**Hotel delivery robot: product brief**

**Who and why**
- We sell to hotels through service dealers. Night staff are few, and guests order food, towels and parcels.
- The robot carries orders from the desk to the room door, rides the lift alone and returns to charge.

**Business**
- 1,000 a year, at a middle price: cost counts, but so do looks and uptime.
- We have an assembly and test hall and a small machine shop, with the usual suppliers of cast, machined, formed, moulded, printed and fabricated parts, electronics and catalogue drives.

**Carrying**
- Two orders a trip, 10 kg each, each locked away from the other guest.
- Each order may be 230 wide, 250 deep and 170 mm high.
- A 0.5 litre spill stays inside.

**Size**
- At most 600 × 600 mm in plan and 1,100 mm high; at most 70 kg empty.
- Screen and emergency stop 800 to 1,100 mm above the floor.

**Driving**
- 1.2 m/s in corridors; 1 in 12 ramps fully laden.
- Stops before stairs; stays put on a ramp if power fails.
- Turns round in a lift car 1,000 mm wide.
- Crosses lift sills with a 30 mm gap and a 10 mm step, forwards and backwards.
- Six hours on a charge.
- Uses our existing dock: two contacts, one above the other, 106 and 136 mm above the floor.

**Doors**
- Open by themselves within 4 s, reaching no more than 100 mm ahead of the body.
- Closing push of 50 N at most.
- Withstand a guest's 100 N pull.

**Appearance**
- An advertising face of at least 250 × 450 mm, which staff can change but guests cannot pull off.

**Environment and standards**
- Indoors, on carpet, tile and stone; wiped down daily.
- Service-robot safety to ISO 13482.

# The design

**What the loads are**

Laden, the robot weighs about 80 kg: 60 kg empty and 20 kg of goods, or 785 N. On a 1 in 12 ramp with 2% rolling drag it needs 785 × (0.083 + 0.02) = 81 N. The structural case is a knock at a sill that puts the whole weight, taken as 800 N, on one drive wheel.

**Two bays, one above the other**

Side by side, two 230 mm orders take 460 mm. Liners, uprights, side plates and shell add about 200 mm to the clear width of a bay, which makes 660 mm against a limit of 600. Stacked, the body is 504 mm wide and 971 mm high. The heavy parts (battery, motors, casters) go in the base.

**Turning inside a lift**

With the driven axle 200 mm behind the centre of a 600 mm square body, the front corners swing on a 583 mm radius, too much for a 1,000 mm car. With the axle in the middle and a caster at each corner the robot turns on the spot, in a circle of about 615 mm including the bumper.

**Keeping the drive wheels on the floor**

Rigid wheels between four casters would lift off at a step. Each 140 mm hub motor therefore sits on a trailing arm, with a spring behind the axle. The spring gives 2.3 N/mm × 43.5 mm = 100 N, and its lever turns that into 100 × 136/88 = 155 N at the wheel. With the weight of motor and arm the wheel carries about 195 N, whatever the load in the bays. The casters keep about 200 N empty and 395 N laden, against a rating of 50 kg each.

The ramp needs 81/2 × 0.07 = 2.8 N m a wheel; the motor is rated at 5 and peaks at 9.

The wheel runs 47 mm outboard of the arm, so the 800 N knock also twists the pivot with 800 × 0.047 = 38 N m. That sizes the clevis, bent from a 30 mm strip of 4 mm S355: about 150 MPa in its web at the screw holes. The arm is 36 mm square aluminium bar, sized to take the four M6 clamp screws around the motor shaft.

**Stopping, and staying stopped**

Braking through the motors needs power, so each hub also has a 6 N m brake that a spring applies. Together they give 2 × 6/0.07 = 171 N, against 65 N on the ramp. From 1.2 m/s that stops 80 kg in 0.34 m, or about 0.375 m with the delay. The front cliff sensors see the floor 410 mm ahead of the casters. The stop button has two channels, each dropping its own relay.

**Doors that do not push the guest back**

A leaf about 175 mm wide on a plain hinge would swing that far out. A roller shutter cannot follow a shell that curves both ways. So each leaf hangs on a four-bar linkage: one driven link and a pair of guide links carry it out and round the side. Its inner pin moves out only 60 mm, and its edge comes about 70 mm ahead of the shell.

A worm gearmotor of 20 rpm drives the link through a 24 to 60 tooth belt: 8 rpm, or 120 degrees in 2.5 s. Its 0.8 N m becomes about 1.9 N m at the link. The door board limits the current. A solenoid lever locks the shut link against a post, so a pull on the leaf does not reach the belt.

The links are 4 mm S355, laser-cut flat, so one shape turns over for left and right.

**Frame and skin**

A 4 mm laser-cut pan carries the base, and four posts hold a 4 mm deck above it. Four 20 mm slotted aluminium uprights stand on the deck, tied by folded steel plates above and below each bay. The frame takes the load, so the shells can be 3 to 3.5 mm ABS.

At 1,000 a year the shells are injection moulded, which brings screw bosses, seam tongues and sensor sleeves in one shot. That asks for draft and rounded roots. Holes across the pull, as in the skirt lugs and the leaves' hinge ribs, are drilled in jigs. Sheet parts are lasered and bent and need no dies of their own.

The advertising cover has no edge to grip. Six magnet pairs of 11 N hold its 6 N weight, and staff lift it with a suction cup.

**Power, sensing and cables**

The 24 V, 30 Ah lithium iron phosphate pack holds 25.6 × 30 = 768 Wh. Electronics, brakes and driving draw roughly 100 W on average. The lidar looks out through a slot between base and body. A raised neck behind it hides the uprights and the cable trunk, and leaves it 250 of its 270 degrees. The trunk runs up a tray behind the bays to a board that feeds the upper doors, lights and screen; the lower doors have their own lead from the base. Motor leads have a slack loop for the arm's travel.

Motors, casters, battery, computer, lidar, cameras and screen are bought complete.

**Building and servicing it**

The pan is fitted out first: casters, arms, battery, boards, lidar. Deck, uprights, skirts and lid follow. Each bay's door drives are built on the bench and dropped in as a unit. Wiring between the bays is laid before the upper bay covers it. Tray, shells, hood and screen come last. In service the battery drops out below after four screws, and the advertising cover hides the screws of the rear shell and band.

**Check against the brief**

- Plan and height: met, 504 × 527 × 971 mm. Empty mass: 60 kg by estimate, to be weighed.
- Separate locks: met, one on each leaf.
- Order size: met; the mat's floor is about 263 × 290 mm, with 196 mm above it at the lowest place. 10 kg a bay: to be tested.
- Spill: met at rest and at a steady speed, missed in a full stop. Nose-down on a 1 in 12 ramp a 10 mm rim would hold only about 0.1 litre, so the mat's rim stands 22 mm high all round: with the mat's slope, 22² × 263/(2 × 0.098) gives over 0.6 litre. On the level it holds about 1.5 litres. But a full stop, 171 N on 785 N of weight, tilts the liquid by 0.22; with the mat's slope the rim then holds only 22² × 263/(2 × 0.232), or about 0.27 litre, and the rest can run out at the front. To keep half a litre in, the rim must rise to √(2 × 0.232 × 500,000/263) = 30 mm, and by 2 mm more because the mat's bowed front holds less; the liner must gain at least 6 mm of height, as the order below would then take 202 mm. A 170 mm order lifted over the rim takes 192 of the 196 mm.
- Screen and stop height: met, about 900 to 960 mm.
- Speed: met, 984 degrees/s on a 140 mm wheel is 1.2 m/s. Ramp: torque met, 2.8 of 5 N m; the rating leaves room for 143/785 - 0.083 = 10% of drag, and carpet's has to be measured. The climb needs a friction of 81/(390 + 0.45 × 81) = 0.19.
- Holding without power: met by the brakes, 171 against 65 N. Nose-down the tyres need a friction of 65/(390 - 0.45 × 65) = 0.18, which a dry ramp gives. On wet stone, taken at 0.2, hold and climb are too close to call: the grip must be measured, and if it falls short, stiffer springs must load the wheels more.
- Stopping before stairs: to be tested. Braking takes load off the drive wheels, so the full 171 N needs a friction of 0.55, which wet stone may not give. With the centre of mass at 400 mm the rear casters also go light. So near mapped stairs, or when unsure of its place, the controller holds the robot to 0.8 m/s. At a friction of 0.2 the wheels still brake with 0.2 × (390 - 0.45 × 72) = 72 N, which stops it in 80 × 0.8²/(2 × 72) = 0.36 m, or 0.38 m with the delay, against 410 mm. If the test on wet stone finds less grip, the limit comes down. Backwards the wheels brake with 0.2 × (390 + 0.45 × 86) = 86 N there, and 0.3 m/s takes 51 mm with the delay, all that the rear sensors see ahead of the casters. So away from lift sills the controller backs at no more than 0.2 m/s, which takes 25 mm.
- Turning in the lift: met, about 615 mm. Riding it alone: not shown; the router can carry the calls, but a link to the lift's control must be worked out.
- Sill forwards: to be tested. With a 3 mm sink into the gap the front casters climb 13 mm, which takes about 230 N; the motors peak at 257 N.
- Sill backwards: missed at low speed, to be tested at 0.3 m/s. Reverse thrust unloads the wheels and leaves about 185 N of grip at a friction of 0.6. As a rule the robot turns round in the lift and drives out forwards. When it backs out, the controller gives it a run-up and takes the sill at 0.3 m/s, the speed its rear cliff sensors guard on a dry floor. The rear casters need about 280 N at the edge, so the thrust falls short by up to 95 N over the first 6 mm, or 0.6 J; the run-up brings 80 × 0.3²/2 = 3.6 J. A 13 mm edge meets the 75 mm wheel at 49 degrees, so the knock takes up to 3.6 × 0.76² = 2.1 J and leaves 1.5 J. To be tested laden; if it sticks, it needs larger casters and so a new base.
- Six hours: to be tested; the estimate is over seven.
- Dock contacts: met, 106 and 136 mm.
- Doors: reach met, about 70 mm. Time met, 2.5 s plus up to 0.5 s to unlock. Closing push estimated at 37 N, to be tested. The 100 N pull is to be tested, chiefly on the leaves' plastic hinge ribs.
- Advertising face: size met, about 280 mm wide at its head and 550 mm high. Whether guests can pull it off: to be tested.
- Daily wiping: not shown. The loudspeaker slots in the hood face upward and need a membrane, which isn't in the model yet; the ABS must be tried with the hotels' cleaners.
- ISO 13482: to be tested. Price: not costed.

Other trade-offs: open leaves make the robot 50 to 60 mm wider at each side. Pushing a dead robot clear of a lift door is missed: the brakes can be released only while the battery has power. The release button needs a small battery of its own, which feeds both brake coils, 14 W, when the main one is dead. Its circuit on the power board, its charging and its place have still to be worked out, and the model doesn't have it. The roots of the leaves' hinge ribs are thick enough that the first mouldings must be checked for sink marks.

We can't release the robot until the release battery, the higher mat rim, the loudspeaker membrane and the lift link are in and the stop, the hold and the climb on wet stone have been tested, and the sill must be tried backwards before we order moulds.

design.py (build123d, millimetres) builds the pieces and their assembly, and ends with product, the parts list, where each made piece names the folder of its shop programs. Its other words: bodies: what moves as one, the first standing still; joins: how the copies of a body hold; joints: a tree, each at 0 in the pose drawn; stops: copies that meet at the end of a range; loops: pins that close a linkage; couples: gears, screws, belts and cables; rolls: how it runs on the floor; springs: their two ends; order: each copy with the way it comes from, and how far; show: about six seconds of the product at work; along: threaded on before the wire is fixed; carries: the load of its use; yearly: how many are made in a year; spec: the ratings, loads, sizes and flows of such a product; drives: what moves each axis; tools: tool points with their payload; harnesses: wires and cables with their ends, holds and runs, cut to length. Part 1 of 4:

FILE: design.py
"""Hotel delivery robot: two bays behind four swing-slide leaves, on a sprung differential-drive base. +Y is forward."""
import functools
import math

from build123d import *


# ---------------------------------------------------------------- Skin
# A row is a section: half width, rear point (y, z), front point (y, z), and how full its corners are.
BODY = (
    (244, -252, 220, 250, 220, 0.84), (249, -256, 265, 253, 265, 0.84), (252, -257, 330, 253, 330, 0.84),
    (251, -256, 420, 251, 420, 0.84), (246, -252, 520, 247, 520, 0.84), (239, -246, 615, 242, 615, 0.84),
    (229, -239, 710, 237, 700, 0.84), (217, -229, 808, 233, 768, 0.84), (207, -221, 878, 228, 818, 0.84),
    (196, -215, 922, 220, 852, 0.82), (183, -206, 950, 204, 877, 0.79), (171, -193, 966, 180, 897, 0.76),
    (160, -174, 971, 150, 911, 0.73), (149, -150, 968, 120, 918, 0.71),
)
BASE = ((233, -239, 22, 239, 22, 0.84), (242, -248, 70, 248, 70, 0.84), (248, -252, 130, 252, 130, 0.84), (250, -253, 184, 253, 184, 0.84))
TRIM = ((251, -254, 172, 254, 172, 0.84), (250, -253, 186, 253, 186, 0.84), (246, -249, 200, 249, 200, 0.84))
WALL, HOOD_WALL = 3, 3.5
ROOT_R, LUG_ROOT_R, RIB_ROOT_R = WALL / 2, 1, 0.8  # inside corners: between walls, at lugs and sleeves, and behind faces that would sink
SEAM = 1
SUNK = 3.8  # the black bands and the panel's floor lie this far under the white skin
DRAFT, FLANK_DRAFT = 1, 0.01
FAR = 400  # a cut that runs right out of the robot
BODY_BOTTOM = 228
TONGUE_L = 4.5  # the rear halves' tongues lie between a lip and keeper ribs of the front halves
TONGUE_Z, KEEPER_Z = {BODY: (240, 550), BASE: (40, 168)}, {BODY: (260, 350, 440, 530), BASE: (62, 110, 158)}
TRIM_PILOT_X, TRIM_PILOT_Y = 110, 90  # ribs that locate the trim in the skirt

# Waist band in side view (y, z)
BAND_TOP = ((-270, 803), (-205, 744), (-130, 684), (0, 616), (110, 586), (210, 575), (270, 573))
BAND_BOTTOM = ((-270, 744), (-205, 689), (-130, 632), (0, 567), (110, 541), (210, 532), (270, 530))
BAND_LAP = 10
LIGHT_LINE = ((-172, 688), (-100, 637), (-30, 603))
LIGHT_WIDTH = 16

# Advertising panel seen from behind: half widths at its foot, belly and head, and their heights
PANEL_FOOT, PANEL_BELLY, PANEL_HEAD = (150, 358), (153, 540), (140, 902)
PANEL_CROWN = 913
PANEL_FOOT_R, PANEL_HEAD_R = 16, 28
PANEL_SPLIT, PANEL_FLOOR_TOP = 640, PANEL_CROWN + 4  # the floor belongs to the rear shell below, to the rear band above
HOOD_FLARE = ((145, 790), (153, 760), (176, 736))
SHELL_FLARE = ((150, 660), (156, 682), (176, 694))
POSTER_T, COVER_T, TAPE_T = 0.5, 3, 0.15
MAGNET_D, MAGNET_T, MAGNET_X, SHELL_MAGNET_Z, BAND_MAGNET_Z = 10, 2, 70, (400, 610), (825,)  # six pairs of 11 N hold the 6 N cover
INSERT_Z, INSERT_W, INSERT_H = 291, 26, 16
REAR_EYE_Z, REAR_EYE_D = 931, 10

# Top: the plane of the screen, the bezel in it, and the window under the bezel
TOP_SLOPE = math.degrees(math.atan2(BODY[-1][2] - BODY[-1][4], BODY[-1][3] - BODY[-1][1]))
TOP = Plane(Pos(0, 0, BODY[-1][2] + BODY[-1][1] * math.tan(math.radians(TOP_SLOPE))) * Rot(-TOP_SLOPE, 0, 0))
BEZEL_W, BEZEL_L, BEZEL_R = 288, 194, 70
BEZEL_CHAMFER = 0.8  # its lower edge clears the round corner of the recess
SCREEN_W, SCREEN_L, SCREEN_T = 235, 150, 14
DISPLAY_W, DISPLAY_L = 219, 138  # 10.1 inch, 16:10
WINDOW_W, WINDOW_L, WINDOW_DEPTH = 242, 158, 15
CLIP_Y, CLIP_W, CLIP_T, CLIP_BARB = 48, 12, 1.6, 0.8
HOOD_SCREWS = [(x, y) for x in (133, -133) for y in (-18, 18)]
SCOOP_W, SCOOP_Y, SCOOP_Z = 190, 144, 874  # button scoop in the front shoulder
SCOOP_SCREWS, SCOOP_SPACER_L = ((22, 152), (-22, 152)), 40  # they lead a slap on the stop button into the frame
STOP_AT, STOP_HOLE = (0, 172), 22.3  # IEC 60947-5-1 hole
BUTTONS, BUTTON_HOLE = ((42, 170), (-42, 170)), 16.2
GRILLE = [(side * x, 170) for side in (1, -1) for x in (62, 69, 76, 83)]

# ---------------------------------------------------------------- Base
CLEARANCE, SKIRT_TOP, TRIM_TOP = 28, 176, 194
THIN, PLATE, THICK = 2, 3, 4  # sheet steel
NUT_HOLE, NUT_BODY = {3: 4.2, 4: 5.4, 5: 6.4, 6: 8.7}, {3: (6.3, 1.5), 4: (7.9, 2), 5: (8.7, 2), 6: (11, 4)}  # self-clinching nuts, by thread
STANDOFF_D = {3: 4.2, 4: 7.1, 6: 8.7}  # self-clinching standoffs, by thread
PAN_Z, DECK_Z = 85, 178  # undersides
PAN_TOP, DECK_TOP = PAN_Z + THICK, DECK_Z + THICK
PAN_PLAN, LID_PLAN, BELLY_PLAN = (239, 245), (241, 244), (241, 247)  # half width and half length; the pan backs the skirt all round
DECK_W, DECK_L = 384, 318
POSTS, POST_D, POST_THREAD = [(x, y) for x in (178, -178) for y in (145, -145)], 16, 16
SKIRT_LUGS, LUG_BEARS = ((62, 228), (-62, 228), (122, 218), (-122, 218)), 10  # a drafted lug meets the pan this far outside its screw
NECK_W, NECK_REAR, NECK_FRONT, NECK_TOP = 380, -205, 36, 230
NECK_SCREWS = [(x, y) for x in (135, -135) for y in (-30, -140)]
LID_GATE, GATE_HOLE = (0, 0), 10  # the vestige of the lid's sprue stands in a hole of the belly plate
TRIM_GATE_Y, GATE_POCKET_D, GATE_POCKET_DEPTH = LID_PLAN[1] - 4, 6, 0.8  # that of each trim half stands in a pocket under the lid
TRUNK_WINDOW = (-166, 220, 58)  # y, width, length
WHEEL_D, WHEEL_W, TRACK = 140, 45, 340
AXLE_Z, AXLE_D, AXLE_FLATS, AXLE_END = WHEEL_D / 2, 15, 13, 86
BRAKE_D, BRAKE_W = 76, 17  # spring-applied, in a cup on the outer face of each hub
ARM_X, ARM_W, ARM_REAR, ARM_FRONT = 123, 36, -66, 98  # square bar
ARM_TOP = AXLE_Z - AXLE_FLATS / 2
ARM_Z = ARM_TOP - ARM_W
PIVOT_Y, PIVOT_Z = 88, 40  # low, so that thrust and braking change the wheel's load by no more than 0.45 N a newton
PIVOT_D, PIVOT_BUSH_D, PIVOT_BUSH_L = 10, 12, 14
ARM_SWING = 7.5  # 11.5 mm each way at the wheel
BUSH_FLANGE_T, ARM_PLAY, CLIP_PLAY = 1, 0.8, 0.7  # the bent clevis scatters by 0.5 in width
CLEVIS_W = ARM_W + 2 * (BUSH_FLANGE_T + THICK) + ARM_PLAY
CLEVIS_L, CLEVIS_Y, CLEVIS_Z, CLEVIS_SCREW_X = 30, 86, 28, 9
SEAT_L, SEAT_Z, SEAT_TOP = 50, ARM_TOP + 1, 100  # 1 mm stays open between seat and arm, so that the screws squeeze the flats of the shaft
CAP_T, CAP_FRONT = 15, 64
CAP_MITRE = 10  # the cap's rear end leans away from the spring, which it nears at full droop
CLAMP_SCREWS, CLAMP_BORE = [(x, y) for x in (9, -9) for y in (16, -16)], (11, 10)
BUFFER_Y = 45.8  # the cap's nose lands here at full droop
SPRING_Y, SPRING_D, SPRING_WIRE, SPRING_COILS, SPRING_FREE = -48, 36, 3, 10, 150
SPRING_SEAT_T, SPRING_PEG_D, SPIGOT_L = 4, 8, 34.5
BUMP_D, BUMP_H, BUMP_STUD = 20, 20, 10  # rubber bump stop between the two spigots, inside the spring
SPRING_Z = ARM_TOP + SPRING_SEAT_T
SPRING_FITTED = DECK_Z - SPRING_SEAT_T - SPRING_Z
CASTERS = [(x, y) for y in (163, -163) for x in (122, -122)]
CASTER_D, CASTER_W, CASTER_TWIN, CASTER_TRAIL, CASTER_PITCH, CASTER_PLATE_T = 75, 12.5, 31, 20, 38, 2.5  # the largest that swivel between skirt, arm and battery
CASTER_WHEELS = [(x + way * CASTER_TWIN / 2, y - CASTER_TRAIL) for x, y in CASTERS for way in (1, -1)]
CASTER_SCREWS = [(x + i * CASTER_PITCH / 2, y + j * CASTER_PITCH / 2) for x, y in CASTERS for i in (1, -1) for j in (1, -1)]
BATTERY_W, BATTERY_L, BATTERY_H, STRAP_W = 160, 200, 136, 56
BATTERY_PLUG_X, PLUG_NOTCH = 41, (24, 26)  # its plugs pass through a notch in the pan
PAD_L, PAD_T, PAD_SQUEEZE, PAD_Y = 40, 9, 3, 75
BATTERY_Z = CLEARANCE + THIN
BATTERY_TOP = BATTERY_Z + BATTERY_H
STRAP_Z, CRADLE_END = BATTERY_TOP + PAD_T - PAD_SQUEEZE, 123
CRADLE_SCREWS = [(x, y) for x in (64, -64) for y in (115, -115)]
STRAP_SCREWS = [(x, y) for x in (16, -16) for y in (115, -115)]
LIDAR_Y, LIDAR_Z, LIDAR_W, LIDAR_PITCH = 170, 148, 60, 44
LIDAR_FEET = [(x, LIDAR_Y + y) for x in (48, -48) for y in (-20, 10)]
LOW_CAMERA_Z, CAMERA_EAR_X, CAMERA_WINDOW = 120, 54, (76, 18)
LOW_CAMERA_Y, HIGH_CAMERA_Y = 235, 226  # where the ears bear on their bosses
FRONT_SONARS, REAR_SONARS, SONAR_D = ((125, 152), (0, 156), (-125, 152)), ((125, 152), (-125, 152)), 16  # x, z
# The front cliff sensors see the floor 410 ahead of the casters; from 1.2 m/s the laden robot stands in 375. The rear ones guard backing at 0.3 m/s on a dry floor, at 0.2 on wet stone.
CLIFF_AT, CLIFF_DIP, CLIFF_WINDOW_Z, CLIFF_FEET_Y = (176, 195, 130), 20, 120, (160, 170)
REAR_CLIFF_AT, REAR_CLIFF_TURN = (174, -194), 40
CLIFF_SIZE, CLIFF_PITCH = (29, 13, 13), 37
PAN_GROMMET = (0, 180)
CONTACT_Y, CONTACT_Z, CONTACT_D = -249, (106, 136), 16
CONTACT_NUT_T, TERMINAL_T = 4.7, 0.8  # the ring terminal lies between two nuts
INLET_AT, INLET_HOLE = (-100, 125), 8.2  # y, z of the socket for a cable charger, in the right flank
EDGE_Z, EDGE_H, EDGE_T, EDGE_FROM = 40, 50, 20, 150  # switching bumper edge: it leads trim and shells by 15, level with the pan

# ---------------------------------------------------------------- Frame and bays
UPRIGHT, UPRIGHT_X, UPRIGHT_Y, UPRIGHT_TOP = 20, 170, (-115, 15), 894
UPRIGHTS = [(x, y) for x in (UPRIGHT_X, -UPRIGHT_X) for y in UPRIGHT_Y]
FRAME_IN, FRAME_OUT, FRAME_REAR = UPRIGHT_X - UPRIGHT / 2, UPRIGHT_X + UPRIGHT / 2, UPRIGHT_Y[0] - UPRIGHT / 2
# A bay's sizes are taken from the top of its drive plate; the lower bay stands further forward, as the shell does.
LOWER, UPPER = (20, 276), (0, 576)  # y, z
BAYS = (LOWER, UPPER)
HEAD_Z = 252
DRIVE_SCREW_Z, HEAD_SCREW_Z = (-16, -30), (238,)
FRAME_SCREW_Z = [bay[1] + z for bay in BAYS for z in DRIVE_SCREW_Z + HEAD_SCREW_Z]
SIDE_SCREW_Z = [bay[1] + DRIVE_SCREW_Z[1] for bay in BAYS]  # these also hold the side plates; the others fix each plate as it goes in
DOOR_SILL, DOOR_HEAD, DOOR_GAP, DOOR_R = -1, 256, 1.5, 10
JAMB_GAP = 4  # a leaf goes 2.5 sideways before it is clear of the shell
PLATE_PLAY = 0.1  # between a bay's plates and each upright
TRAY_TAB_X, TRAY_TAB_W = 100, 16  # tabs of the upper head plate, on which the electronics tray hangs
DOOR_HALF = {LOWER: (180, 176), UPPER: (174, 160)}  # at the sill and at the head
HIGH_CAMERA_Z = (LOWER[1] + DOOR_HEAD + UPPER[1] + DOOR_SILL) / 2
LINER_HALF, LINER_FLOOR, LINER_ROOF, LINER_MOUTH, LINER_CORNER, LINER_BACK = 156, 20.7, 236, 211, 183, -121
LINER_DRAFT = 1 / 70
LINER_FEET = [(x, y) for y in (50, -90) for x in (100, -100)] + [(0, 190)]
SIDE_FRONT, SIDE_TAB, SIDE_LIP = 192, 178, 201  # y of the lips for the front shell and the front band, and x of their edge
SIDE_BOTTOM, SIDE_NOTCH, SIDE_STEP, SIDE_TOP = 238, (502, 540), 566, 690
BOSS_X, SHELL_BOSS_Z = 194, (280, 385, 490)
TRAY_BOTTOM, TRAY_TOP, TRAY_SCREW_Z = 286, 893, (310, 590, 870)
TRAY_FACE = FRAME_REAR - THIN
WASHER_T = 0.8
SPACER_X, SPACER_L, SHELL_WELL_Z, BAND_WELL_Z = 125, 75, (395, 600), (690, 818)
TRAY_GROMMETS, GROMMET_HOLE = ((0, 550), (0, 862)), 32

# Door linkage of the right leaf in plan: driven link from DRIVE to LEAF_IN, guide links from GUIDE to LEAF_OUT
DRIVE, LEAF_IN, LEAF_OUT, GUIDE = (124, 164), (28, 210), (90, 207), (165, 165)
DRIVEN_ELBOWS, GUIDE_ELBOWS = ((50, 164),), ((165, 122), (112, 116))
DRIVEN_W, GUIDE_W, LINK_T, LINK_EYE, DOOR_SWING = 14, 12, THICK, 16, 120
DOOR_STOP = (56, DRIVE[1] - DRIVEN_W / 2 - STANDOFF_D[6] / 2)
OPEN_STOP_REACH = 34  # along the driven link
DRIVEN_Z, GUIDE_Z, RIB_Z, RIB_T = 3, (12.5, 240), (9.5, 247), 2.6
RIB_X, RIB_Y = (12, 140), LEAF_OUT[1] - 9
BRACE_X, BRACE_H, BRACE_T = (16, 136), 10, 1.4  # crossed ribs against twist
SLEEVE_D, SLEEVE_L, SLEEVE_SQUEEZE = 10, 6, 0.3
LEAF_STOPS = [(x, RIB_Y - SLEEVE_D / 2 + SLEEVE_SQUEEZE) for x in (22, 122)]  # the shut leaf's top rib presses on them, one each side of its pin
PIN_D, PIN_GRIP, BUSH_D, SHAFT_D, COLLAR_D = 6, 9, 8, 8, 10
MOTOR = (DRIVE[0], DRIVE[1] - 79)
MOTOR_SCREWS = [(x, y) for x in (9, -24) for y in (9, -9)]
GEARBOX_H = 21
HOUSING_D, HOUSING_H, HOUSING_PCD, BEARING_D, BEARING_W, BEARING_PROUD = 32, 19, 24, 16, 5, 1.5  # 688 bearings
BEARING_SEAT = BEARING_D - 0.01  # N7
HOUSING_SCREWS = [(HOUSING_PCD / 2 * math.sin(k * math.tau / 3), HOUSING_PCD / 2 * math.cos(k * math.tau / 3)) for k in range(3)]
PULLEY_Z, PULLEY_RIM, SET_SCREW_Z = -40, 9, 12.5
BELT_PITCH, BELT_W, BELT_BACK, SMALL_TEETH, LARGE_TEETH = 3, 6, 1.3, 24, 60  # 3GT
SMALL_PULLEY_D, LARGE_PULLEY_D = (teeth * BELT_PITCH / math.pi - 0.76 for teeth in (SMALL_TEETH, LARGE_TEETH))
SMALL_HUB_D, LARGE_HUB_D, MOTOR_SHAFT_D = 16, 20, 6
LUG_R, LUG_SHUT, LUG_HOLE = 20.5, 240, 3.97
SENSOR_R, SENSOR_SCREW, SENSOR_L = 23.5, 12, 18  # 1 mm from the lug; it switches at 2.5
LOCK_X, LOCK_Y, LOCK_Z, LOCK_REACH, LOCK_SWING, SOLENOID_PITCH = 40, 172, -18, 23, 20, 18
LOCK_FACE, LOCK_FOOT_Y = LOCK_Y - 6.3, LOCK_Y + 11

# ---------------------------------------------------------------- Electrics: where each unit sits and its size
BOARD_T, BOARD_INSET, BOARD_LIFT, BASE_LIFT = 1.6, 5, 6, 10
POWER_AT, POWER_BOARD = (80, -173), (140, 90)
MOTION_AT, MOTION_BOARD = (-112, 178), (100, 66)
DRIVER_AT, DRIVER_SIZE, DRIVER_PITCH = (-82, -174), (132, 96, 31), (142, 74)
DOOR_BOARD_Y, DOOR_BOARD = 20, (110, 56)
CARRIER, CARRIER_PITCH, CARRIER_WINDOW = (146, 60), (134, 36), (120, 104)  # the door board lifts out through its drive plate
COMPUTER_AT, COMPUTER_SIZE, COMPUTER_PITCH = (0, 420), (160, 110, 48), (174, 80)  # x, z on the tray
INTERFACE_AT, INTERFACE_BOARD = (0, 665), (140, 90)
ROUTER_AT, ROUTER_SIZE, ROUTER_PITCH = (-60, 775), (80, 56, 26), (92, 0)
FANS, FAN_SIZE, FAN_PITCH = ((58, 862), (-58, 862)), 50, 40
SPEAKERS, SPEAKER_PITCH = ((82, 140), (-82, 140)), 80
AERIALS = ((-24, -100), (-110, -100))
LIGHT_AT, LIGHT_SLOPE, LIGHT_BOARD = (-76, 626), 28, (110, 18)  # y, z on the side plates
LAMP_Y, LAMP_D = 60, 20
# The nets on each kind of plug, from pin 1 on
PINS = {name: nets.split() for name, nets in {
    "battery": "GND BAT", "drive": "GND DRIVE", "dock": "GND DOCK", "computer": "GND +24V_PC", "lidar": "+24V_BASE GND",
    "base": "+24V_BASE GND CANH CANL ENABLE_A ENABLE_B LIFT DRIVE_SENSE DOCK_SENSE",
    "gauge": "- GND CANH CANL", "brake": "+24V_BRAKE BRAKE", "inlet": "GND INLET",
    "front": "+5V GND SONAR1 +5V GND SONAR2 +5V GND SONAR3 -",
    "rear": "+5V GND SONAR4 +5V GND SONAR5 RS232_TX RS232_RX GND +5V GND CLIFF3 +5V GND CLIFF4",
    "floor": "+5V GND CLIFF1 +5V GND CLIFF2 BUMPER GND",
    "trunk": "+24V_BODY GND CANH CANL KEY KEY_ON STOP_A STOP_B RELEASE",
    "bay": "+24V_BAY GND CANH CANL", "bus": "+24V_IN GND CANH CANL", "waist": "+24V_BODY GND CANH CANL +24V_AUX LAMP1",
    **{f"door {k}": f"MOTOR{k}A MOTOR{k}B +24V_DOOR LOCK{k} +5V GND SHUT{k} +5V GND OPEN{k}" for k in (1, 2)},
    "head": "+24V_AUX STOP_A +24V_AUX STOP_B KEY KEY_ON +24V_AUX RELEASE +12V GND SCREEN_RX SCREEN_TX +24V_AUX LAMP2",
    "fans": "+24V_AUX FAN1 +24V_AUX FAN2", "light": "+24V_AUX LIGHT", "router": "+12V GND", "usb": "VBUS USB_DM USB_DP GND GND", "beacon": "+5V GND BEACON"}.items()}
# Cable ties: place on the plate, and the angle at which the cable crosses it
PAN_TIES = {"right": (95, 208, 0), "left": (-25, 210, 0)}
DECK_TIES = {"lidar front": (-15, 50, 90), "lidar rear": (-15, -90, 90), "camera front": (-45, 50, 90), "camera rear": (-45, -90, 90),
             "base front": (-75, 80, 90), "base middle": (-75, -12, 90), "base rear": (-75, -105, 90), "right motor": (92, -75, 90), "left motor": (-92, -75, 90),
             "across": (45, -108, 0), "right cliff": (154, -143, 100), "left cliff": (-154, -143, 80)}
TRAY_TIES = {"trunk low": (106, 320, 90), "trunk middle": (106, 460, 90), "trunk high": (48, 570, 110), "network": (-88, 600, 90), "head": (26, 785, 90),
             "right light": (150, 655, 0), "left light": (-150, 655, 0), "lidar": (-15, 294, 90), "camera": (-45, 294, 90)}
DRIVE_TIES = {"bus": (34, -100, 90), "right fork": (36, 106, 60), "left fork": (-36, 106, 120), "right nose": (84, 178, 90), "left nose": (-84, 178, 90)}
HEAD_TIES = {LOWER: {"camera front": (-24, 38, 90), "camera rear": (-10, -102, 90), "waist": (10, -102, 90)}, UPPER: {"speakers": (45, 70, 90)}}
TOP_TIES = {"head": (10, -82, 90)}


# ================================================================ Shapes that several pieces share
def section(half, y0, z0, y1, z1, full):
    """A rounded square of four Bezier quarters, in the plane through its rear and front points; its flanks have draft from y = 0."""
    edges = []
    for x, y in ((half, y1), (-half, y1), (-half, y0), (half, y0)):
        poles = [(x, 0), (x * (1 - FLANK_DRAFT), full * y), (full * x, y), (0, y)][::1 if x * y > 0 else -1]
        edges.append(Edge.make_bezier(*[(u, v, z0 + (z1 - z0) * (v - y0) / (y1 - y0)) for u, v in poles]))
    return Wire(edges)


def plan(half_width, half_length, z):
    return Face(section(half_width, -half_length, z, half_length, z, BODY[0][5]))


@functools.cache
def skin(depth=0.0, rows=BODY):
    """The solid that lies `depth` under the outer surface."""
    profiles = [[Vector(r[0], r[2] - r[1] * (r[4] - r[2]) / (r[3] - r[1])), Vector(-r[1], r[2]), Vector(r[3], r[4])] for r in rows]
    sections = []
    for k, row in enumerate(rows):
        ways = [(b - a).normalized() for a, b in zip(profiles[max(k - 1, 0)], profiles[min(k + 1, len(rows) - 1)])]
        if row == BODY[-1]:
            ways = [Vector(-1, 0).rotate(Axis.Z, turn) for turn in (0, TOP_SLOPE, -TOP_SLOPE)]
        side, rear, front = (point + Vector(-way.Y, way.X) * depth for point, way in zip(profiles[k], ways))
        sections.append(section(side.X, -rear.X, rear.Y, front.X, front.Y, row[5]))
    return Solid.make_loft(sections)


def skin_y(x, z, way, depth=0.0, rows=BODY):
    """Where the front (way 1) or the rear (way -1) of that solid lies at x, z."""
    return way * max(way * point.Y for point, _ in skin(depth, rows).find_intersection_points(Axis((x + 0.01, 0, z), (0, way, 0))))


def skin_x(y, z, depth=0.0, rows=BODY):
    """Where the right flank of that solid lies at y, z."""
    return max(point.X for point, _ in skin(depth, rows).find_intersection_points(Axis((0, y + 0.01, z), (1, 0, 0))))


def block(x=(-FAR, FAR), y=(-FAR, FAR), z=(-FAR, 3 * FAR)):
    return Solid.make_box(*(abs(b - a) for a, b in (x, y, z)), Plane((min(x), min(y), min(z))))


def rounded_polygon(corners, plane=Plane.XY):
    """A face through corners (u, v) or (u, v, radius)."""
    face = Face(Wire.make_polygon([corner[:2] for corner in corners]))
    for corner in corners:
        if len(corner) > 2 and corner[2] > 0:
            face = face.fillet_2d(corner[2], [face.vertices().sort_by_distance((*corner[:2], 0))[0]])
    return plane * (face if face.normal_at().Z > 0 else -face)


def symmetric(corners):
    """The right half of an outline, completed by its mirror image."""
    return [*corners, *((-corner[0], *corner[1:]) for corner in reversed(corners))]


def strip(path, width, plane=Plane.XY, radius=None):
    """A band along a polyline with round bends: the section of a bent sheet (inner radius one thickness), or a cranked link."""
    points, radius = [Vector(*point) for point in path], radius or width
    ways = [(b - a).normalized() for a, b in zip(points, points[1:])]
    sides = {1: [], -1: []}
    for point, before, after in zip(points, ways[:1] + ways, ways + ways[-1:]):
        mitre, turn = (before + after).rotate(Axis.Z, 90) / (1 + before.dot(after)), before.cross(after).Z
        for side, corners in sides.items():
            corner = point + mitre * side * width / 2
            corners.append((corner.X, corner.Y, 0 if abs(turn) < 1e-6 else radius + width * (turn * side < 0)))
    return rounded_polygon(sides[-1] + sides[1][::-1], plane)


def turned(steps):
    """The half section of a round piece along Z, from corners (diameter, z)."""
    return rounded_polygon([(d / 2, z) for d, z in steps], Plane.XZ)


def holes(points, d, plane=Plane.XY):
    """A sketch of equal round holes."""
    with BuildSketch(plane) as sketch:
        with Locations(*points):
            Circle(d / 2)
    return sketch.sketch


def pierce(sketch):
    """Cuts a sketch right through the piece that is being built."""
    extrude(sketch, 3 * FAR, both=True, mode=Mode.SUBTRACT)


def inside_corners(part, longer_than=0):
    """The sharp edges at which two faces meet in a hollow."""
    normals, corners = {}, ShapeList()
    for face in part.faces():
        for edge in face.edges():
            normal = face.normal_at(edge @ 0.5)
            if normal.cross(normals.setdefault(edge, normal)).dot(edge % 0.5) < -0.5 and edge.length > longer_than:
                corners.append(edge)
    return corners


def grid(centre, pitch):
    """The corners of a rectangular hole pattern; two holes if one pitch is 0."""
    return list(dict.fromkeys((centre[0] + i * pitch[0] / 2, centre[1] + j * pitch[1] / 2) for i in (1, -1) for j in (1, -1)))


def board_holes(size, centre=(0, 0)):
    return grid(centre, [side - 2 * BOARD_INSET if side > 4 * BOARD_INSET else 0 for side in size])


def polar(centre, radius, angle):
    return centre[0] + radius * math.cos(math.radians(angle)), centre[1] + radius * math.sin(math.radians(angle))


def both_sides(points, forward=0):
    return [(side * x, y + forward) for side in (1, -1) for x, y in points]


def around(centre, points):
    return [(centre[0] + x, centre[1] + y) for x, y in points]


def cone(at, way, d, length, draft=DRAFT):
    """A drafted boss or core pin that widens from its tip."""
    return Solid.make_cone(d / 2, d / 2 + length * math.tan(math.radians(draft)), length, Plane(at, z_dir=way))


def tie_slots(ties, plane=Plane.XY):
    """Pairs of slots that leave a bridge for a cable tie; a tie is (u, v, angle of the cable)."""
    with BuildSketch(plane) as sketch:
        with Locations(*[Pos(u, v) * Rot(0, 0, angle) for u, v, angle in ties.values()]):
            with GridLocations(0, 9, 1, 2):
                SlotOverall(8, 4)
    return sketch.sketch


def above(line, lift=0.0):
    """All that lies above an edge of the waist band."""
    with BuildPart() as region:
        with BuildSketch(Plane.YZ):
            with BuildLine():
                edge = Spline(*[(y, z + lift) for y, z in line])
                Polyline(edge @ 1, (FAR, (edge @ 1).Y), (FAR, 3 * FAR), (-FAR, 3 * FAR), (-FAR, (edge @ 0).Y), edge @ 0)
            make_face()
        extrude(amount=FAR, both=True)
    return region.part


def panel(grow=0.0):
    """The outline of the advertising panel, carried out through the back."""
    (x0, z0), (x1, z1), (x2, z2) = PANEL_FOOT, PANEL_BELLY, PANEL_HEAD
    with BuildPart() as region:
        with BuildSketch(Plane.XZ.offset(100)) as outline:
            with BuildLine():
                Line((-x0 - grow, z0 - grow), (x0 + grow, z0 - grow))
                for side in (1, -1):
                    ThreePointArc((side * (x0 + grow), z0 - grow), (side * (x1 + grow), z1), (side * (x2 + grow), z2 + grow))
                ThreePointArc((x2 + grow, z2 + grow), (0, PANEL_CROWN + grow), (-x2 - grow, z2 + grow))
            make_face()
            fillet(outline.vertices().group_by(Axis.Y)[-1], PANEL_HEAD_R + grow)
            fillet(outline.vertices().group_by(Axis.Y)[0], PANEL_FOOT_R + grow)
        extrude(amount=FAR, dir=(0, -1, 0))
    return region.part


def flares(arc):
    """What rounds off a white shell's corners where the waist band meets the panel."""
    beyond = 2 * arc[2][1] - arc[0][1]
    with BuildPart() as region:
        for side in (1, -1):
            with BuildSketch(Plane.XZ.offset(100)):
                with BuildLine():
                    edge = ThreePointArc(*[(side * x, z) for x, z in arc])
                    Polyline(edge @ 1, (side * arc[2][0], beyond), (side * 135, beyond), (side * 135, arc[0][1]), edge @ 0)
                make_face()
            extrude(amount=FAR, dir=(0, -1, 0))
    return region.part


def doorway(bay, grow=0.0, past=0.0):
    """The opening of a bay, carried out through the front; `past` lengthens it into the waist band."""
    (low, high), radius, lower = DOOR_HALF[bay], DOOR_R + grow, bay == LOWER
    sill, head = bay[1] + DOOR_SILL - grow - past * (not lower), bay[1] + DOOR_HEAD + grow + past * lower
    outline = rounded_polygon(symmetric([(low + grow, sill, radius * lower), (high + grow, head, radius * (not lower))]), Plane.XZ.offset(-100))
    return Solid.extrude(outline, (0, FAR, 0))


def light_slot(side, grow=0.0, draft=0.0):
    with BuildPart() as region:
        for reach in (0, 140):
            with BuildSketch(Plane.YZ.offset(side * (FRAME_IN + reach))):
                SlotArc(Edge.make_three_point_arc(*LIGHT_LINE), LIGHT_WIDTH + 2 * (grow - reach * math.tan(math.radians(draft))))
        loft(ruled=True)
    return region.part


def rear_wells(heights, grow=0.0):
    """Screw wells that reach from the panel's floor to the spacers on the tray."""
    return [cone((x, TRAY_FACE - SPACER_L - WALL + grow, z), (0, -1, 0), 13 + 2 * grow, 70) for x in (SPACER_X, -SPACER_X) for z in heights]


def magnet_faces(heights):
    """Where the cover's magnets, which stand proud of it, meet those in the panel's floor."""
    return [(x, round(skin_y(MAGNET_X, z, -1, SUNK + 0.7), 1), z) for z in heights for x in (MAGNET_X, -MAGNET_X)]


def magnet_cups(heights, grow=0.0):
    return [cone((x, y + MAGNET_T + grow, z), (0, -1, 0), MAGNET_D + 0.8 + 2 * grow, 12) for x, y, z in magnet_faces(heights)]


def scoop(grow=0.0):
    with BuildPart() as region:
        with BuildSketch(Plane((0, SCOOP_Y + 60, SCOOP_Z - grow))):
            RectangleRounded(SCOOP_W + 2 * grow, 120 + 2 * grow, 16 + grow)
        extrude(amount=80, taper=-3)
        fillet(region.faces().sort_by(Axis.Z)[0].edges(), ROOT_R + grow)
    return region.part


def top_recess(width, length, radius, depth, draft=DRAFT):
    """A pocket with upright, drafted walls, whose floor lies parallel to the sloping top."""
    with BuildPart() as region:
        with BuildSketch(Plane.XY.offset(TOP.origin.Z - 40)):
            inset = 40 * math.tan(math.radians(draft))
            RectangleRounded(width - 2 * inset, length - 2 * inset, radius - inset)
        extrude(amount=90, taper=-draft)
        split(bisect_by=TOP.offset(-depth), keep=Keep.TOP)
    return region.part


def bezel_recess(grow=0.0):
    return top_recess(BEZEL_W + SEAM + 2 * grow, BEZEL_L - SEAM + 2 * grow, BEZEL_R - SEAM + grow, WALL + grow)


def hood_wells(grow=0.0):
    return [cone((x, y, UPRIGHT_TOP + PLATE + WALL - grow), (0, 0, 1), 9 + 1.5 * grow, 60, 0.6) for x, y in HOOD_SCREWS]


def front_bosses(points, y, d, pilot, depth=0.0, rows=BODY):
    """Adds screw bosses that stand back from a front wall to y, cored down to that wall."""
    for x, z in points:
        add(cone((x, y, z), (0, 1, 0), d, 80, 0.6) & skin(depth + WALL / 2, rows))
        floor = skin_y(abs(x) + pilot / 2, z, 1, depth + WALL, rows)
        add(cone((x, y, z), (0, 1, 0), pilot + 0.1, floor - y, -0.55), mode=Mode.SUBTRACT)


def rib(corners, plane, tip_t):
    """A rib with that outline, which thickens by its draft along the plane's Y."""
    tip, root = min(v for _, v in corners), max(v for _, v in corners)
    wedge = symmetric([(tip_t / 2 + (v - tip) * FLANK_DRAFT, v) for v in (tip - 1, root + 1)])
    with BuildPart() as form:
        extrude(rounded_polygon(corners, plane), 2 * WALL, both=True)
        extrude(rounded_polygon(wedge, Plane(plane.origin, -plane.z_dir, plane.x_dir)), FAR, both=True, mode=Mode.INTERSECT)
    return form.part


def along_seam(rows, corners, past=0.0):
    """A section (depth under the skin, y) carried up the seam of each flank."""
    low, high = TONGUE_Z[rows][0] - past, TONGUE_Z[rows][1] + past
    flank = [(skin_x(0, z, 0.0, rows), z) for z in (low + k * (high - low) / 8 for k in range(9))]
    return [Solid.make_loft([Wire.make_polygon([(side * (x - depth), y, z) for depth, y in corners]) for x, z in flank]) for side in (1, -1)]


def seam_tongues(rows):
    return along_seam(rows, [(1.6, -SEAM), (2.85, -SEAM), (2.7, TONGUE_L), (1.8, TONGUE_L)])


def seam_grooves(rows):
    """Cuts the rebates for the tongues, and adds the keeper ribs behind them."""
    floor = TONGUE_L + SEAM / 2
    add(along_seam(rows, [(1.4, 0), (1.55, floor), (4, floor), (4, 0)], 2), mode=Mode.SUBTRACT)
    keeper = [(3.2, SEAM + 0.2), (5, SEAM + 0.2), (5.8, 75), (4.8, 75), (2.2, floor + 0.5), (2.9, floor + 0.5)]
    for z in KEEPER_Z[rows]:
        x = skin_x(0, z, 0.0, rows)
        add([rib([(side * (x - depth), y) for depth, y in keeper], Plane.XY.offset(z), 1.3) for side in (1, -1)])


# ================================================================ Shells
def make_hood():
    with BuildPart() as room:
        add(skin(HOOD_WALL))
        add([scoop(WALL), bezel_recess(WALL)], mode=Mode.SUBTRACT)
        add(top_recess(WINDOW_W + 5, WINDOW_L + 5, 6, WINDOW_DEPTH), mode=Mode.SUBTRACT)
        add(hood_wells(WALL), mode=Mode.SUBTRACT)
    with BuildPart() as hood:
        add(skin() & above(BAND_TOP))
        for cut in (scoop(), bezel_recess(), hood_wells(), room.part, panel(), flares(HOOD_FLARE), doorway(UPPER, past=6)):
            add(cut, mode=Mode.SUBTRACT)
        fillet(inside_corners(hood.part).filter_by_position(Axis.Y, SCOOP_Y - 2 * WALL, FAR), ROOT_R)
        fillet([edge for edge in inside_corners(hood.part) if round(-TOP.to_local_coords(edge @ 0.5).Z, 2) in (WALL, 2 * WALL)], LUG_ROOT_R)  # on and under the floor of the recess
        add(top_recess(WINDOW_W, WINDOW_L, 3.5, WINDOW_DEPTH + 5), mode=Mode.SUBTRACT)
        pierce(holes(HOOD_SCREWS, 4.5))
        with BuildSketch(Plane.XY.offset(SCOOP_Z)):
            with Locations(STOP_AT):
                Circle(STOP_HOLE / 2)
            with Locations(*BUTTONS):
                Circle(BUTTON_HOLE / 2)
            with Locations(*SCOOP_SCREWS):
                Circle(4.5 / 2)
            with Locations(*GRILLE):
                SlotOverall(30, 3.5, rotation=90)
        extrude(amount=-WALL, mode=Mode.SUBTRACT)
        extrude(holes([(0, REAR_EYE_Z)], REAR_EYE_D, Plane.XZ.offset(190)), 50, mode=Mode.SUBTRACT)
    return hood.part


def make_rear_shell():
    with BuildPart() as room:
        add(skin(WALL))
        add((panel(WALL) & block(z=(0, PANEL_SPLIT))) - skin(SUNK + WALL), mode=Mode.SUBTRACT)
        add(rear_wells(SHELL_WELL_Z, WALL) + magnet_cups(SHELL_MAGNET_Z, THIN), mode=Mode.SUBTRACT)
    with BuildPart() as shell:
        add(skin() & block(y=(-FAR, -SEAM / 2), z=(BODY_BOTTOM, 800)))
        for cut in (above(BAND_BOTTOM), panel() - skin(SUNK), rear_wells(SHELL_WELL_Z), magnet_cups(SHELL_MAGNET_Z), room.part, flares(SHELL_FLARE)):
            add(cut, mode=Mode.SUBTRACT)
        fillet(inside_corners(shell.part, 2 * WALL).filter_by(GeomType.CIRCLE, reverse=True), RIB_ROOT_R)  # not the seats of magnets and screws
        pierce(holes(both_sides([(SPACER_X, z) for z in SHELL_WELL_Z]), 4.5, Plane.XZ))
        with BuildSketch(Plane.XZ):
            with Locations((0, INSERT_Z)):
                SlotOverall(INSERT_W, INSERT_H)
        extrude(amount=FAR, mode=Mode.SUBTRACT)
        add(seam_tongues(BODY))
    return shell.part


def make_front_shell():
    with BuildPart() as shell:
        add(skin() & block(y=(SEAM / 2, FAR), z=(BODY_BOTTOM, 800)))
        for cut in (above(BAND_BOTTOM), skin(WALL), doorway(LOWER, past=6)):
            add(cut, mode=Mode.SUBTRACT)
        front_bosses(both_sides([(BOSS_X, z) for z in SHELL_BOSS_Z]), SIDE_FRONT, 8.6, 3.3)
        seam_grooves(BODY)
    return shell.part


def make_rear_band():
    """The rear half of the waist band, in one with the upper floor of the panel recess."""
    with BuildPart() as outline:
        add(above(BAND_BOTTOM, -BAND_LAP) - above(BAND_TOP, BAND_LAP))
        add(panel(BAND_LAP) & block(z=(PANEL_SPLIT + SEAM, PANEL_FLOOR_TOP)))
        add(block(y=(-300, -SEAM / 2)), mode=Mode.INTERSECT)
    with BuildPart() as band:
        add(skin(SUNK) & outline.part)
        add(skin(SUNK + WALL).cut(*rear_wells(BAND_WELL_Z, WALL), *magnet_cups(BAND_MAGNET_Z, THIN)), mode=Mode.SUBTRACT)
        add([*rear_wells(BAND_WELL_Z), *magnet_cups(BAND_MAGNET_Z), light_slot(1), light_slot(-1)], mode=Mode.SUBTRACT)
        pierce(holes(both_sides([(SPACER_X, z) for z in BAND_WELL_Z]), 4.5, Plane.XZ))
    return band.part


def camera_window(z):
    with BuildSketch(Plane.XZ) as window:
        with Locations((0, z)):
            SlotOverall(*CAMERA_WINDOW)
    return window.sketch


def make_front_band():
    with BuildPart() as band:
        add(skin(SUNK) & block(y=(SEAM / 2, FAR), z=(500, 700)))
        add(above(BAND_BOTTOM, -BAND_LAP), mode=Mode.INTERSECT)
        for cut in (above(BAND_TOP, BAND_LAP), skin(SUNK + WALL), doorway(LOWER), doorway(UPPER)):
            add(cut, mode=Mode.SUBTRACT)
        pierce(camera_window(HIGH_CAMERA_Z))
        front_bosses(both_sides([(BOSS_X, HIGH_CAMERA_Z)]), SIDE_TAB, 8.6, 3.3, SUNK)
        front_bosses(both_sides([(CAMERA_EAR_X, HIGH_CAMERA_Z)]), HIGH_CAMERA_Y, 6.5, 2.3, SUNK)
    return band.part


def panel_layer(depth, thickness):
    with BuildPart() as layer:
        add(skin(depth) & panel(-SEAM))
        add(skin(depth + thickness), mode=Mode.SUBTRACT)
    return layer.part


def make_panel_cover():
    """It offers guests no grip; a suction cup lifts it off its magnets, and bares the screws of the rear shell and band."""
    with BuildPart() as cover:
        add(panel_layer(POSTER_T + TAPE_T, COVER_T))
        add([cone((x, y - MAGNET_T, z), (0, 1, 0), MAGNET_D + 0.2, 5) for x, y, z in magnet_faces(SHELL_MAGNET_Z + BAND_MAGNET_Z)], mode=Mode.SUBTRACT)
    return cover.part


def make_poster():
    return panel_layer(0.0, POSTER_T)


def make_right_lens():
    with BuildPart() as lens:
        add(light_slot(1, 5, 0.6) & skin(SUNK + WALL + 0.1))
        add(light_slot(1, 0.1, 0.6) & skin(SUNK + 0.2))
        add(skin(SUNK + WALL + 1.5), mode=Mode.SUBTRACT)
    return lens.part


def make_left_lens():
    with BuildPart() as lens:
        add(make_right_lens().mirror(Plane.YZ))
    return lens.part


INSERT_BACK = round(skin_y(0, INSERT_Z, -1) + 4.4, 1)


def insert_form(grow, depth):
    with BuildPart() as form:
        with BuildSketch(Plane.XZ.offset(-INSERT_BACK)):
            with Locations((0, INSERT_Z)):
                SlotOverall(INSERT_W + 2 * grow, INSERT_H + 2 * grow)
        extrude(amount=10, taper=DRAFT)
        add(skin(depth), mode=Mode.INTERSECT)
    return form.part


def make_dark_insert():
    """The window of the docking receiver."""
    with BuildPart() as insert:
        add(insert_form(4, WALL + 0.1))
        add(insert_form(-0.15, 0.0))
        add(insert_form(-1.6, WALL / 2), mode=Mode.SUBTRACT)
    return insert.part


def make_screen_bezel():
    """Its face lies at z = 0; four clips catch under the rim of the hood's window, and their 45 degree backs let go when it is levered up."""
    x, z = WINDOW_W / 2 - 0.5, -WINDOW_DEPTH - CLIP_BARB
    with BuildPart() as bezel:
        with BuildSketch():
            RectangleRounded(BEZEL_W, BEZEL_L, BEZEL_R)
            RectangleRounded(DISPLAY_W + 0.6, DISPLAY_L + 0.6, 2, mode=Mode.SUBTRACT)
        extrude(amount=-WALL)
        chamfer(bezel.faces().sort_by(Axis.Z)[0].outer_wire().edges(), BEZEL_CHAMFER)
        clip = [(x, -WALL), (x, -WINDOW_DEPTH), (x + CLIP_BARB, z), (x + CLIP_BARB, z - 0.6), (x - 0.5, z - 4), (x - CLIP_T, z - 4), (x - CLIP_T - 0.3, -WALL)]
        for side in (1, -1):
            for y in (CLIP_Y, -CLIP_Y):
                extrude(rounded_polygon([(side * u, v) for u, v in clip], Plane.XZ.offset(y)), CLIP_W / 2, both=True)
    return bezel.part


def leaf_pins(bay, side):
    """The middles of a leaf's three pin holes."""
    return [(side * x, y + bay[0], z + bay[1]) for (x, y), z in ((LEAF_IN, RIB_Z[0]), (LEAF_OUT, RIB_Z[0]), (LEAF_OUT, RIB_Z[1]))]


def leaf_braces(bay):
    """Two upright ribs and two crosses on the back of a right leaf."""
    (x0, x1), (z0, z2) = BRACE_X, RIB_Z
    z1, reach = (z0 + z2) / 2, 50
    lines = [((x, z0), (x, z2)) for x in BRACE_X] + [((a, z), (b, z1)) for a, b in ((x0, x1), (x1, x0)) for z in RIB_Z]
    with BuildPart() as braces:
        for line in lines:
            loft([Pos(0, bay[0] + RIB_Y + 1 + y, bay[1]) * strip(line, BRACE_T + 2 * y * FLANK_DRAFT, Plane.XZ) for y in (0, reach)], ruled=True)
        add(skin(WALL - 1), mode=Mode.INTERSECT)
        add(skin(WALL + BRACE_H), mode=Mode.SUBTRACT)
    return braces.part


def leaf(bay, side, drilled=True):
    with BuildPart() as door:
        add(skin() & (Pos(DOOR_GAP - JAMB_GAP, 0) * doorway(bay, -DOOR_GAP) & block(x=(DOOR_GAP / 2, FAR))))
        add(skin(WALL), mode=Mode.SUBTRACT)
        for z in RIB_Z:
            for reach, wider, thickness in ((0, 0, RIB_T), (60, 8, RIB_T + 1.2)):
                with BuildSketch(Plane.XZ.offset(-(bay[0] + RIB_Y + reach))):
                    with Locations((sum(RIB_X) / 2, bay[1] + z)):
                        Rectangle(RIB_X[1] - RIB_X[0] + wider, thickness)
            add(loft(mode=Mode.PRIVATE) & skin(WALL / 2))
        fillet(inside_corners(door.part), RIB_ROOT_R)
        add(leaf_braces(bay))
        if drilled:
            with Locations(*leaf_pins(bay, 1)):
                Cylinder(PIN_D / 2, 6, mode=Mode.SUBTRACT)
        if side < 0:
            mirror(about=Plane.YZ, mode=Mode.REPLACE)
    return door.part


def make_lower_right_leaf():
    return leaf(LOWER, 1)


def make_lower_left_leaf():
    return leaf(LOWER, -1)


def make_upper_right_leaf():
    return leaf(UPPER, 1)


def make_upper_left_leaf():
    return leaf(UPPER, -1)


def liner_floor(y):
    """The height of the liner's underside, which rises toward the back by its draft."""
    return LINER_FLOOR + (LINER_MOUTH - y) * LINER_DRAFT


def liner_form(depth=0.0):
    with BuildPart() as form:
        shrink = 2 * (depth + liner_floor(LINER_BACK + depth) - LINER_FLOOR)
        with BuildSketch(Plane((0, LINER_BACK + depth, (LINER_FLOOR + LINER_ROOF) / 2), x_dir=(1, 0, 0), z_dir=(0, 1, 0))):
            RectangleRounded(2 * LINER_HALF - shrink, LINER_ROOF - LINER_FLOOR - shrink, 16 - depth)
        extrude(amount=LINER_MOUTH - LINER_BACK + 10, taper=-math.degrees(math.atan(LINER_DRAFT)))
        fillet(form.faces().sort_by(Axis.Y)[0].edges(), 10 - depth)
    return form.part


def liner_mouth(back=0.0):
    """All that lies in front of the liner's curved rim."""
    with BuildPart() as region:
        with BuildSketch():
            with BuildLine():
                rim = ThreePointArc((FRAME_IN, LINER_CORNER - back), (0, LINER_MOUTH - back), (-FRAME_IN, LINER_CORNER - back))
                Polyline(rim @ 1, (-FAR, LINER_CORNER - back), (-FAR, FAR), (FAR, FAR), (FAR, LINER_CORNER - back), rim @ 0)
            make_face()
        extrude(amount=FAR, both=True)
    return region.part


def make_bay_liner(drilled=True):
    with BuildPart() as liner:
        add(liner_form())
        add([liner_form(WALL), liner_mouth()], mode=Mode.SUBTRACT)
        if drilled:
            extrude(holes(LINER_FEET, 4.5), 40, mode=Mode.SUBTRACT)
            extrude(holes([(0, LAMP_Y)], LAMP_D, Plane.XY.offset(LINER_ROOF)), -20, mode=Mode.SUBTRACT)
    return liner.part


MAT_OUTLINE = symmetric([(134, LINER_BACK + 12, 12), (134, LINER_CORNER + 4, 12), (50, LINER_MOUTH - 7, 100)])
MAT_T, MAT_H, MAT_FLARE = 4, 26, 7.5  # the rim keeps half a litre in, nose-down on a 1 in 12 ramp


def mat_form(depth, z):
    """The room that lies `depth` inside the mat's rim, from height z up."""
    rim = rounded_polygon(MAT_OUTLINE).outer_wire()
    return Solid.make_loft([Pos(0, 0, h) * rim.offset_2d((h - 1) * math.tan(math.radians(MAT_FLARE)) - depth) for h in (z, MAT_H + depth)], ruled=True)


def make_bay_mat():
    with BuildPart() as mat:
        add(mat_form(0, 0))
        add(mat_form(WALL, MAT_T), mode=Mode.SUBTRACT)
        fillet(mat.faces().filter_by(Axis.Z).sort_by(Axis.Z)[1].edges(), 2)
        add([cone((x, y, 2.5), (0, 0, -1), 9, 3, 3) for x, y in LINER_FEET], mode=Mode.SUBTRACT)
    return mat.part


def sonar_y(x, z, way):
    """The face of an ultrasonic sensor lies just under the skirt's surface."""
    return round(skin_y(abs(x) + SONAR_D / 2, z, way, 0.0, BASE) - way * 0.5, 1)


def skirt(way, sonars, drilled):
    """Half of the base's wall, with lugs under the pan and sleeves for the ultrasonic sensors."""
    with BuildPart() as half:
        add(skin(0.0, BASE) & block(y=(way * SEAM / 2, way * FAR), z=(0, SKIRT_TOP)))
        split(bisect_by=Plane((0, way * PAN_PLAN[1], CLEARANCE), z_dir=(0, way * FLANK_DRAFT, 1)), keep=Keep.TOP)  # draft of the lower edge
        add(skin(WALL, BASE), mode=Mode.SUBTRACT)
        for x, y in SKIRT_LUGS:
            tab = symmetric([(24, 45), (14, -8, 4)])
            lug = Solid.extrude(rounded_polygon([(x + u, way * (y + v), *r) for u, v, *r in tab]), (0, 0, FAR))
            wedge = [(way * (y + v), PAN_Z - WALL / 2 + w) for w, v in symmetric([(WALL / 2 + (v - LUG_BEARS) * FLANK_DRAFT, v) for v in (-10, 50)])]
            add(lug & Solid.extrude(rounded_polygon(wedge, Plane.YZ.offset(x - 30)), (60, 0, 0)) & skin(WALL / 2, BASE))
        if drilled:
            extrude(holes([(x, way * y) for x, y in SKIRT_LUGS], 4.5, Plane.XY.offset(PAN_Z)), -WALL, mode=Mode.SUBTRACT)
        for x, z in sonars:
            mouth = (x, sonar_y(x, z, way) - way * 10, z)
            add(cone(mouth, (0, way, 0), SONAR_D + 4.5, 30) & skin(WALL / 2, BASE))
            add(cone(mouth, (0, way, 0), SONAR_D + 0.5, 30, -0.55), mode=Mode.SUBTRACT)  # 0.2 of play at the outer face
        fillet(inside_corners(half.part, 2 * WALL), LUG_ROOT_R)
    return half.part


def contact_seats(grow=0.0):
    return [cone((0, CONTACT_Y + grow, z), (0, -1, 0), CONTACT_D + 1 + 2 * grow, 15, 3) for z in CONTACT_Z]


def inlet_place(depth=0.0):
    """On the skirt's outer or inner face at the charger's socket, with Z outward."""
    y, z = INLET_AT
    at, normal = max(skin(0.0, BASE).find_intersection_points(Axis((0, y, z), (1, 0, 0))), key=lambda hit: hit[0].X)
    return Plane(at, z_dir=normal).offset(-depth)


def make_rear_skirt(drilled=True):
    with BuildPart() as half:
        add(skirt(-1, REAR_SONARS, drilled))
        add([pad & skin(WALL / 3, BASE) for pad in contact_seats(WALL)])
        fillet(inside_corners(half.part, 2 * WALL), ROOT_R)
        add(contact_seats(), mode=Mode.SUBTRACT)
        pierce(holes([(0, z) for z in CONTACT_Z], 5.5, Plane.XZ))
        add(seam_tongues(BASE))
        if drilled:
            extrude(holes([(0, 0)], INLET_HOLE, inlet_place()), 2 * WALL, both=True, mode=Mode.SUBTRACT)
    return half.part


def make_front_skirt(drilled=True):
    with BuildPart() as half:
        add(skirt(1, FRONT_SONARS, drilled))
        seam_grooves(BASE)
        with BuildSketch(Plane.XZ):
            with Locations(*both_sides([(CLIFF_AT[0], CLIFF_WINDOW_Z)])):
                SlotOverall(28, 12, rotation=90)
        extrude(amount=-FAR, mode=Mode.SUBTRACT)
        pierce(camera_window(LOW_CAMERA_Z))
        pierce(holes([(0, EDGE_Z + EDGE_H / 2)], 18, Plane.XZ))
        front_bosses(both_sides([(CAMERA_EAR_X, LOW_CAMERA_Z)]), LOW_CAMERA_Y, 6.5, 2.3, 0.0, BASE)
    return half.part


def trim_form(depth=0.0):
    return skin(depth, TRIM) & block(z=(0, TRIM_TOP - depth))


def make_trim_half():
    with BuildPart() as trim:
        add(trim_form() & block(y=(SEAM / 2, FAR), z=(SKIRT_TOP, FAR)))
        add(trim_form(WALL), mode=Mode.SUBTRACT)
        fillet(inside_corners(trim.part), ROOT_R)
        pierce(plan(LID_PLAN[0] - 6, LID_PLAN[1] - 6, 0))
        pilot = [(-8, TRIM_TOP - 2), (0.3, TRIM_TOP - 2), (2.8, SKIRT_TOP + 0.5), (0, SKIRT_TOP + 0.5), (-0.1, SKIRT_TOP - 3), (-1.5, SKIRT_TOP - 5), (-6, SKIRT_TOP - 5)]
        for plane, at, wall in ((Plane.YZ, TRIM_PILOT_X, skin_y(TRIM_PILOT_X + 1, SKIRT_TOP, 1, WALL, BASE)), (Plane.XZ, -TRIM_PILOT_Y, skin_x(TRIM_PILOT_Y + 1, SKIRT_TOP, WALL, BASE))):
            right = rib([(wall - 0.2 + u, z) for u, z in pilot], plane.offset(at), 1.4)
            add([right, right.mirror(Plane.YZ)])
    return trim.part

def neck(depth=0.0):
    """The raised part of the lid, which hides uprights and cables, and leaves the lidar 250 of its 270 degrees."""
    with BuildPart() as form:
        with BuildSketch(Plane((0, (NECK_FRONT + NECK_REAR) / 2, TRIM_TOP))):
            RectangleRounded(NECK_W - 2 * depth, NECK_FRONT - NECK_REAR - 2 * depth, 16 - depth)
        extrude(amount=NECK_TOP - TRIM_TOP - depth, taper=2)
        fillet(form.faces().sort_by(Axis.Z)[-1].edges(), 4.5 - depth)
    return form.part


def neck_openings():
    with BuildSketch() as openings:
        with Locations(*UPRIGHTS):
            RectangleRounded(UPRIGHT + 1.5, UPRIGHT + 1.5, 1.5)
        with Locations((0, TRUNK_WINDOW[0])):
            RectangleRounded(*TRUNK_WINDOW[1:], 12)
        with Locations(*NECK_SCREWS):
            Circle(4.5 / 2)
    return openings.sketch


def make_base_lid():
    with BuildPart() as lid:
        extrude(plan(*LID_PLAN, TRIM_TOP), WALL, dir=(0, 0, 1))
        add(neck())
        add(neck(WALL), mode=Mode.SUBTRACT)
        fillet(inside_corners(lid.part), ROOT_R)
        fillet(lid.faces().sort_by(Axis.Z)[0].inner_wires()[0].edges(), ROOT_R + WALL)
        add([cone((0, way * TRIM_GATE_Y, TRIM_TOP + GATE_POCKET_DEPTH), (0, 0, -1), GATE_POCKET_D, WALL, 5) for way in (1, -1)], mode=Mode.SUBTRACT)
        pierce(neck_openings())
        pierce(holes([(0, LIDAR_Y)], 56))
    return lid.part


def make_belly_plate():
    with BuildPart() as belly:
        extrude(plan(*BELLY_PLAN, NECK_TOP), WALL, dir=(0, 0, 1))
        pierce(neck_openings())
        pierce(holes([LID_GATE], GATE_HOLE))
        with BuildSketch(Plane((0, NECK_REAR - 16, NECK_TOP))):  # air inlet
            with GridLocations(10, 0, 19, 1):
                SlotOverall(24, 5, rotation=90)
        extrude(amount=WALL, mode=Mode.SUBTRACT)
    return belly.part


# ================================================================ Chassis
CLEVIS_SCREWS = both_sides([(ARM_X + x, CLEVIS_Y) for x in (CLEVIS_SCREW_X, -CLEVIS_SCREW_X)])
SKIRT_SCREWS = [(x, way * y) for way in (-1, 1) for x, y in SKIRT_LUGS]
CLIFF_FACE = Plane((0, *CLIFF_AT[1:]), x_dir=(0, *polar((0, 0), 1, 90 - CLIFF_DIP)), z_dir=(0, *polar((0, 0), 1, -CLIFF_DIP)))
CLIFF_FEET = both_sides([(CLIFF_AT[0], y) for y in CLIFF_FEET_Y])
REAR_CLIFFS = [Pos(side * REAR_CLIFF_AT[0], REAR_CLIFF_AT[1]) * Rot(0, 0, side * REAR_CLIFF_TURN) for side in (1, -1)]
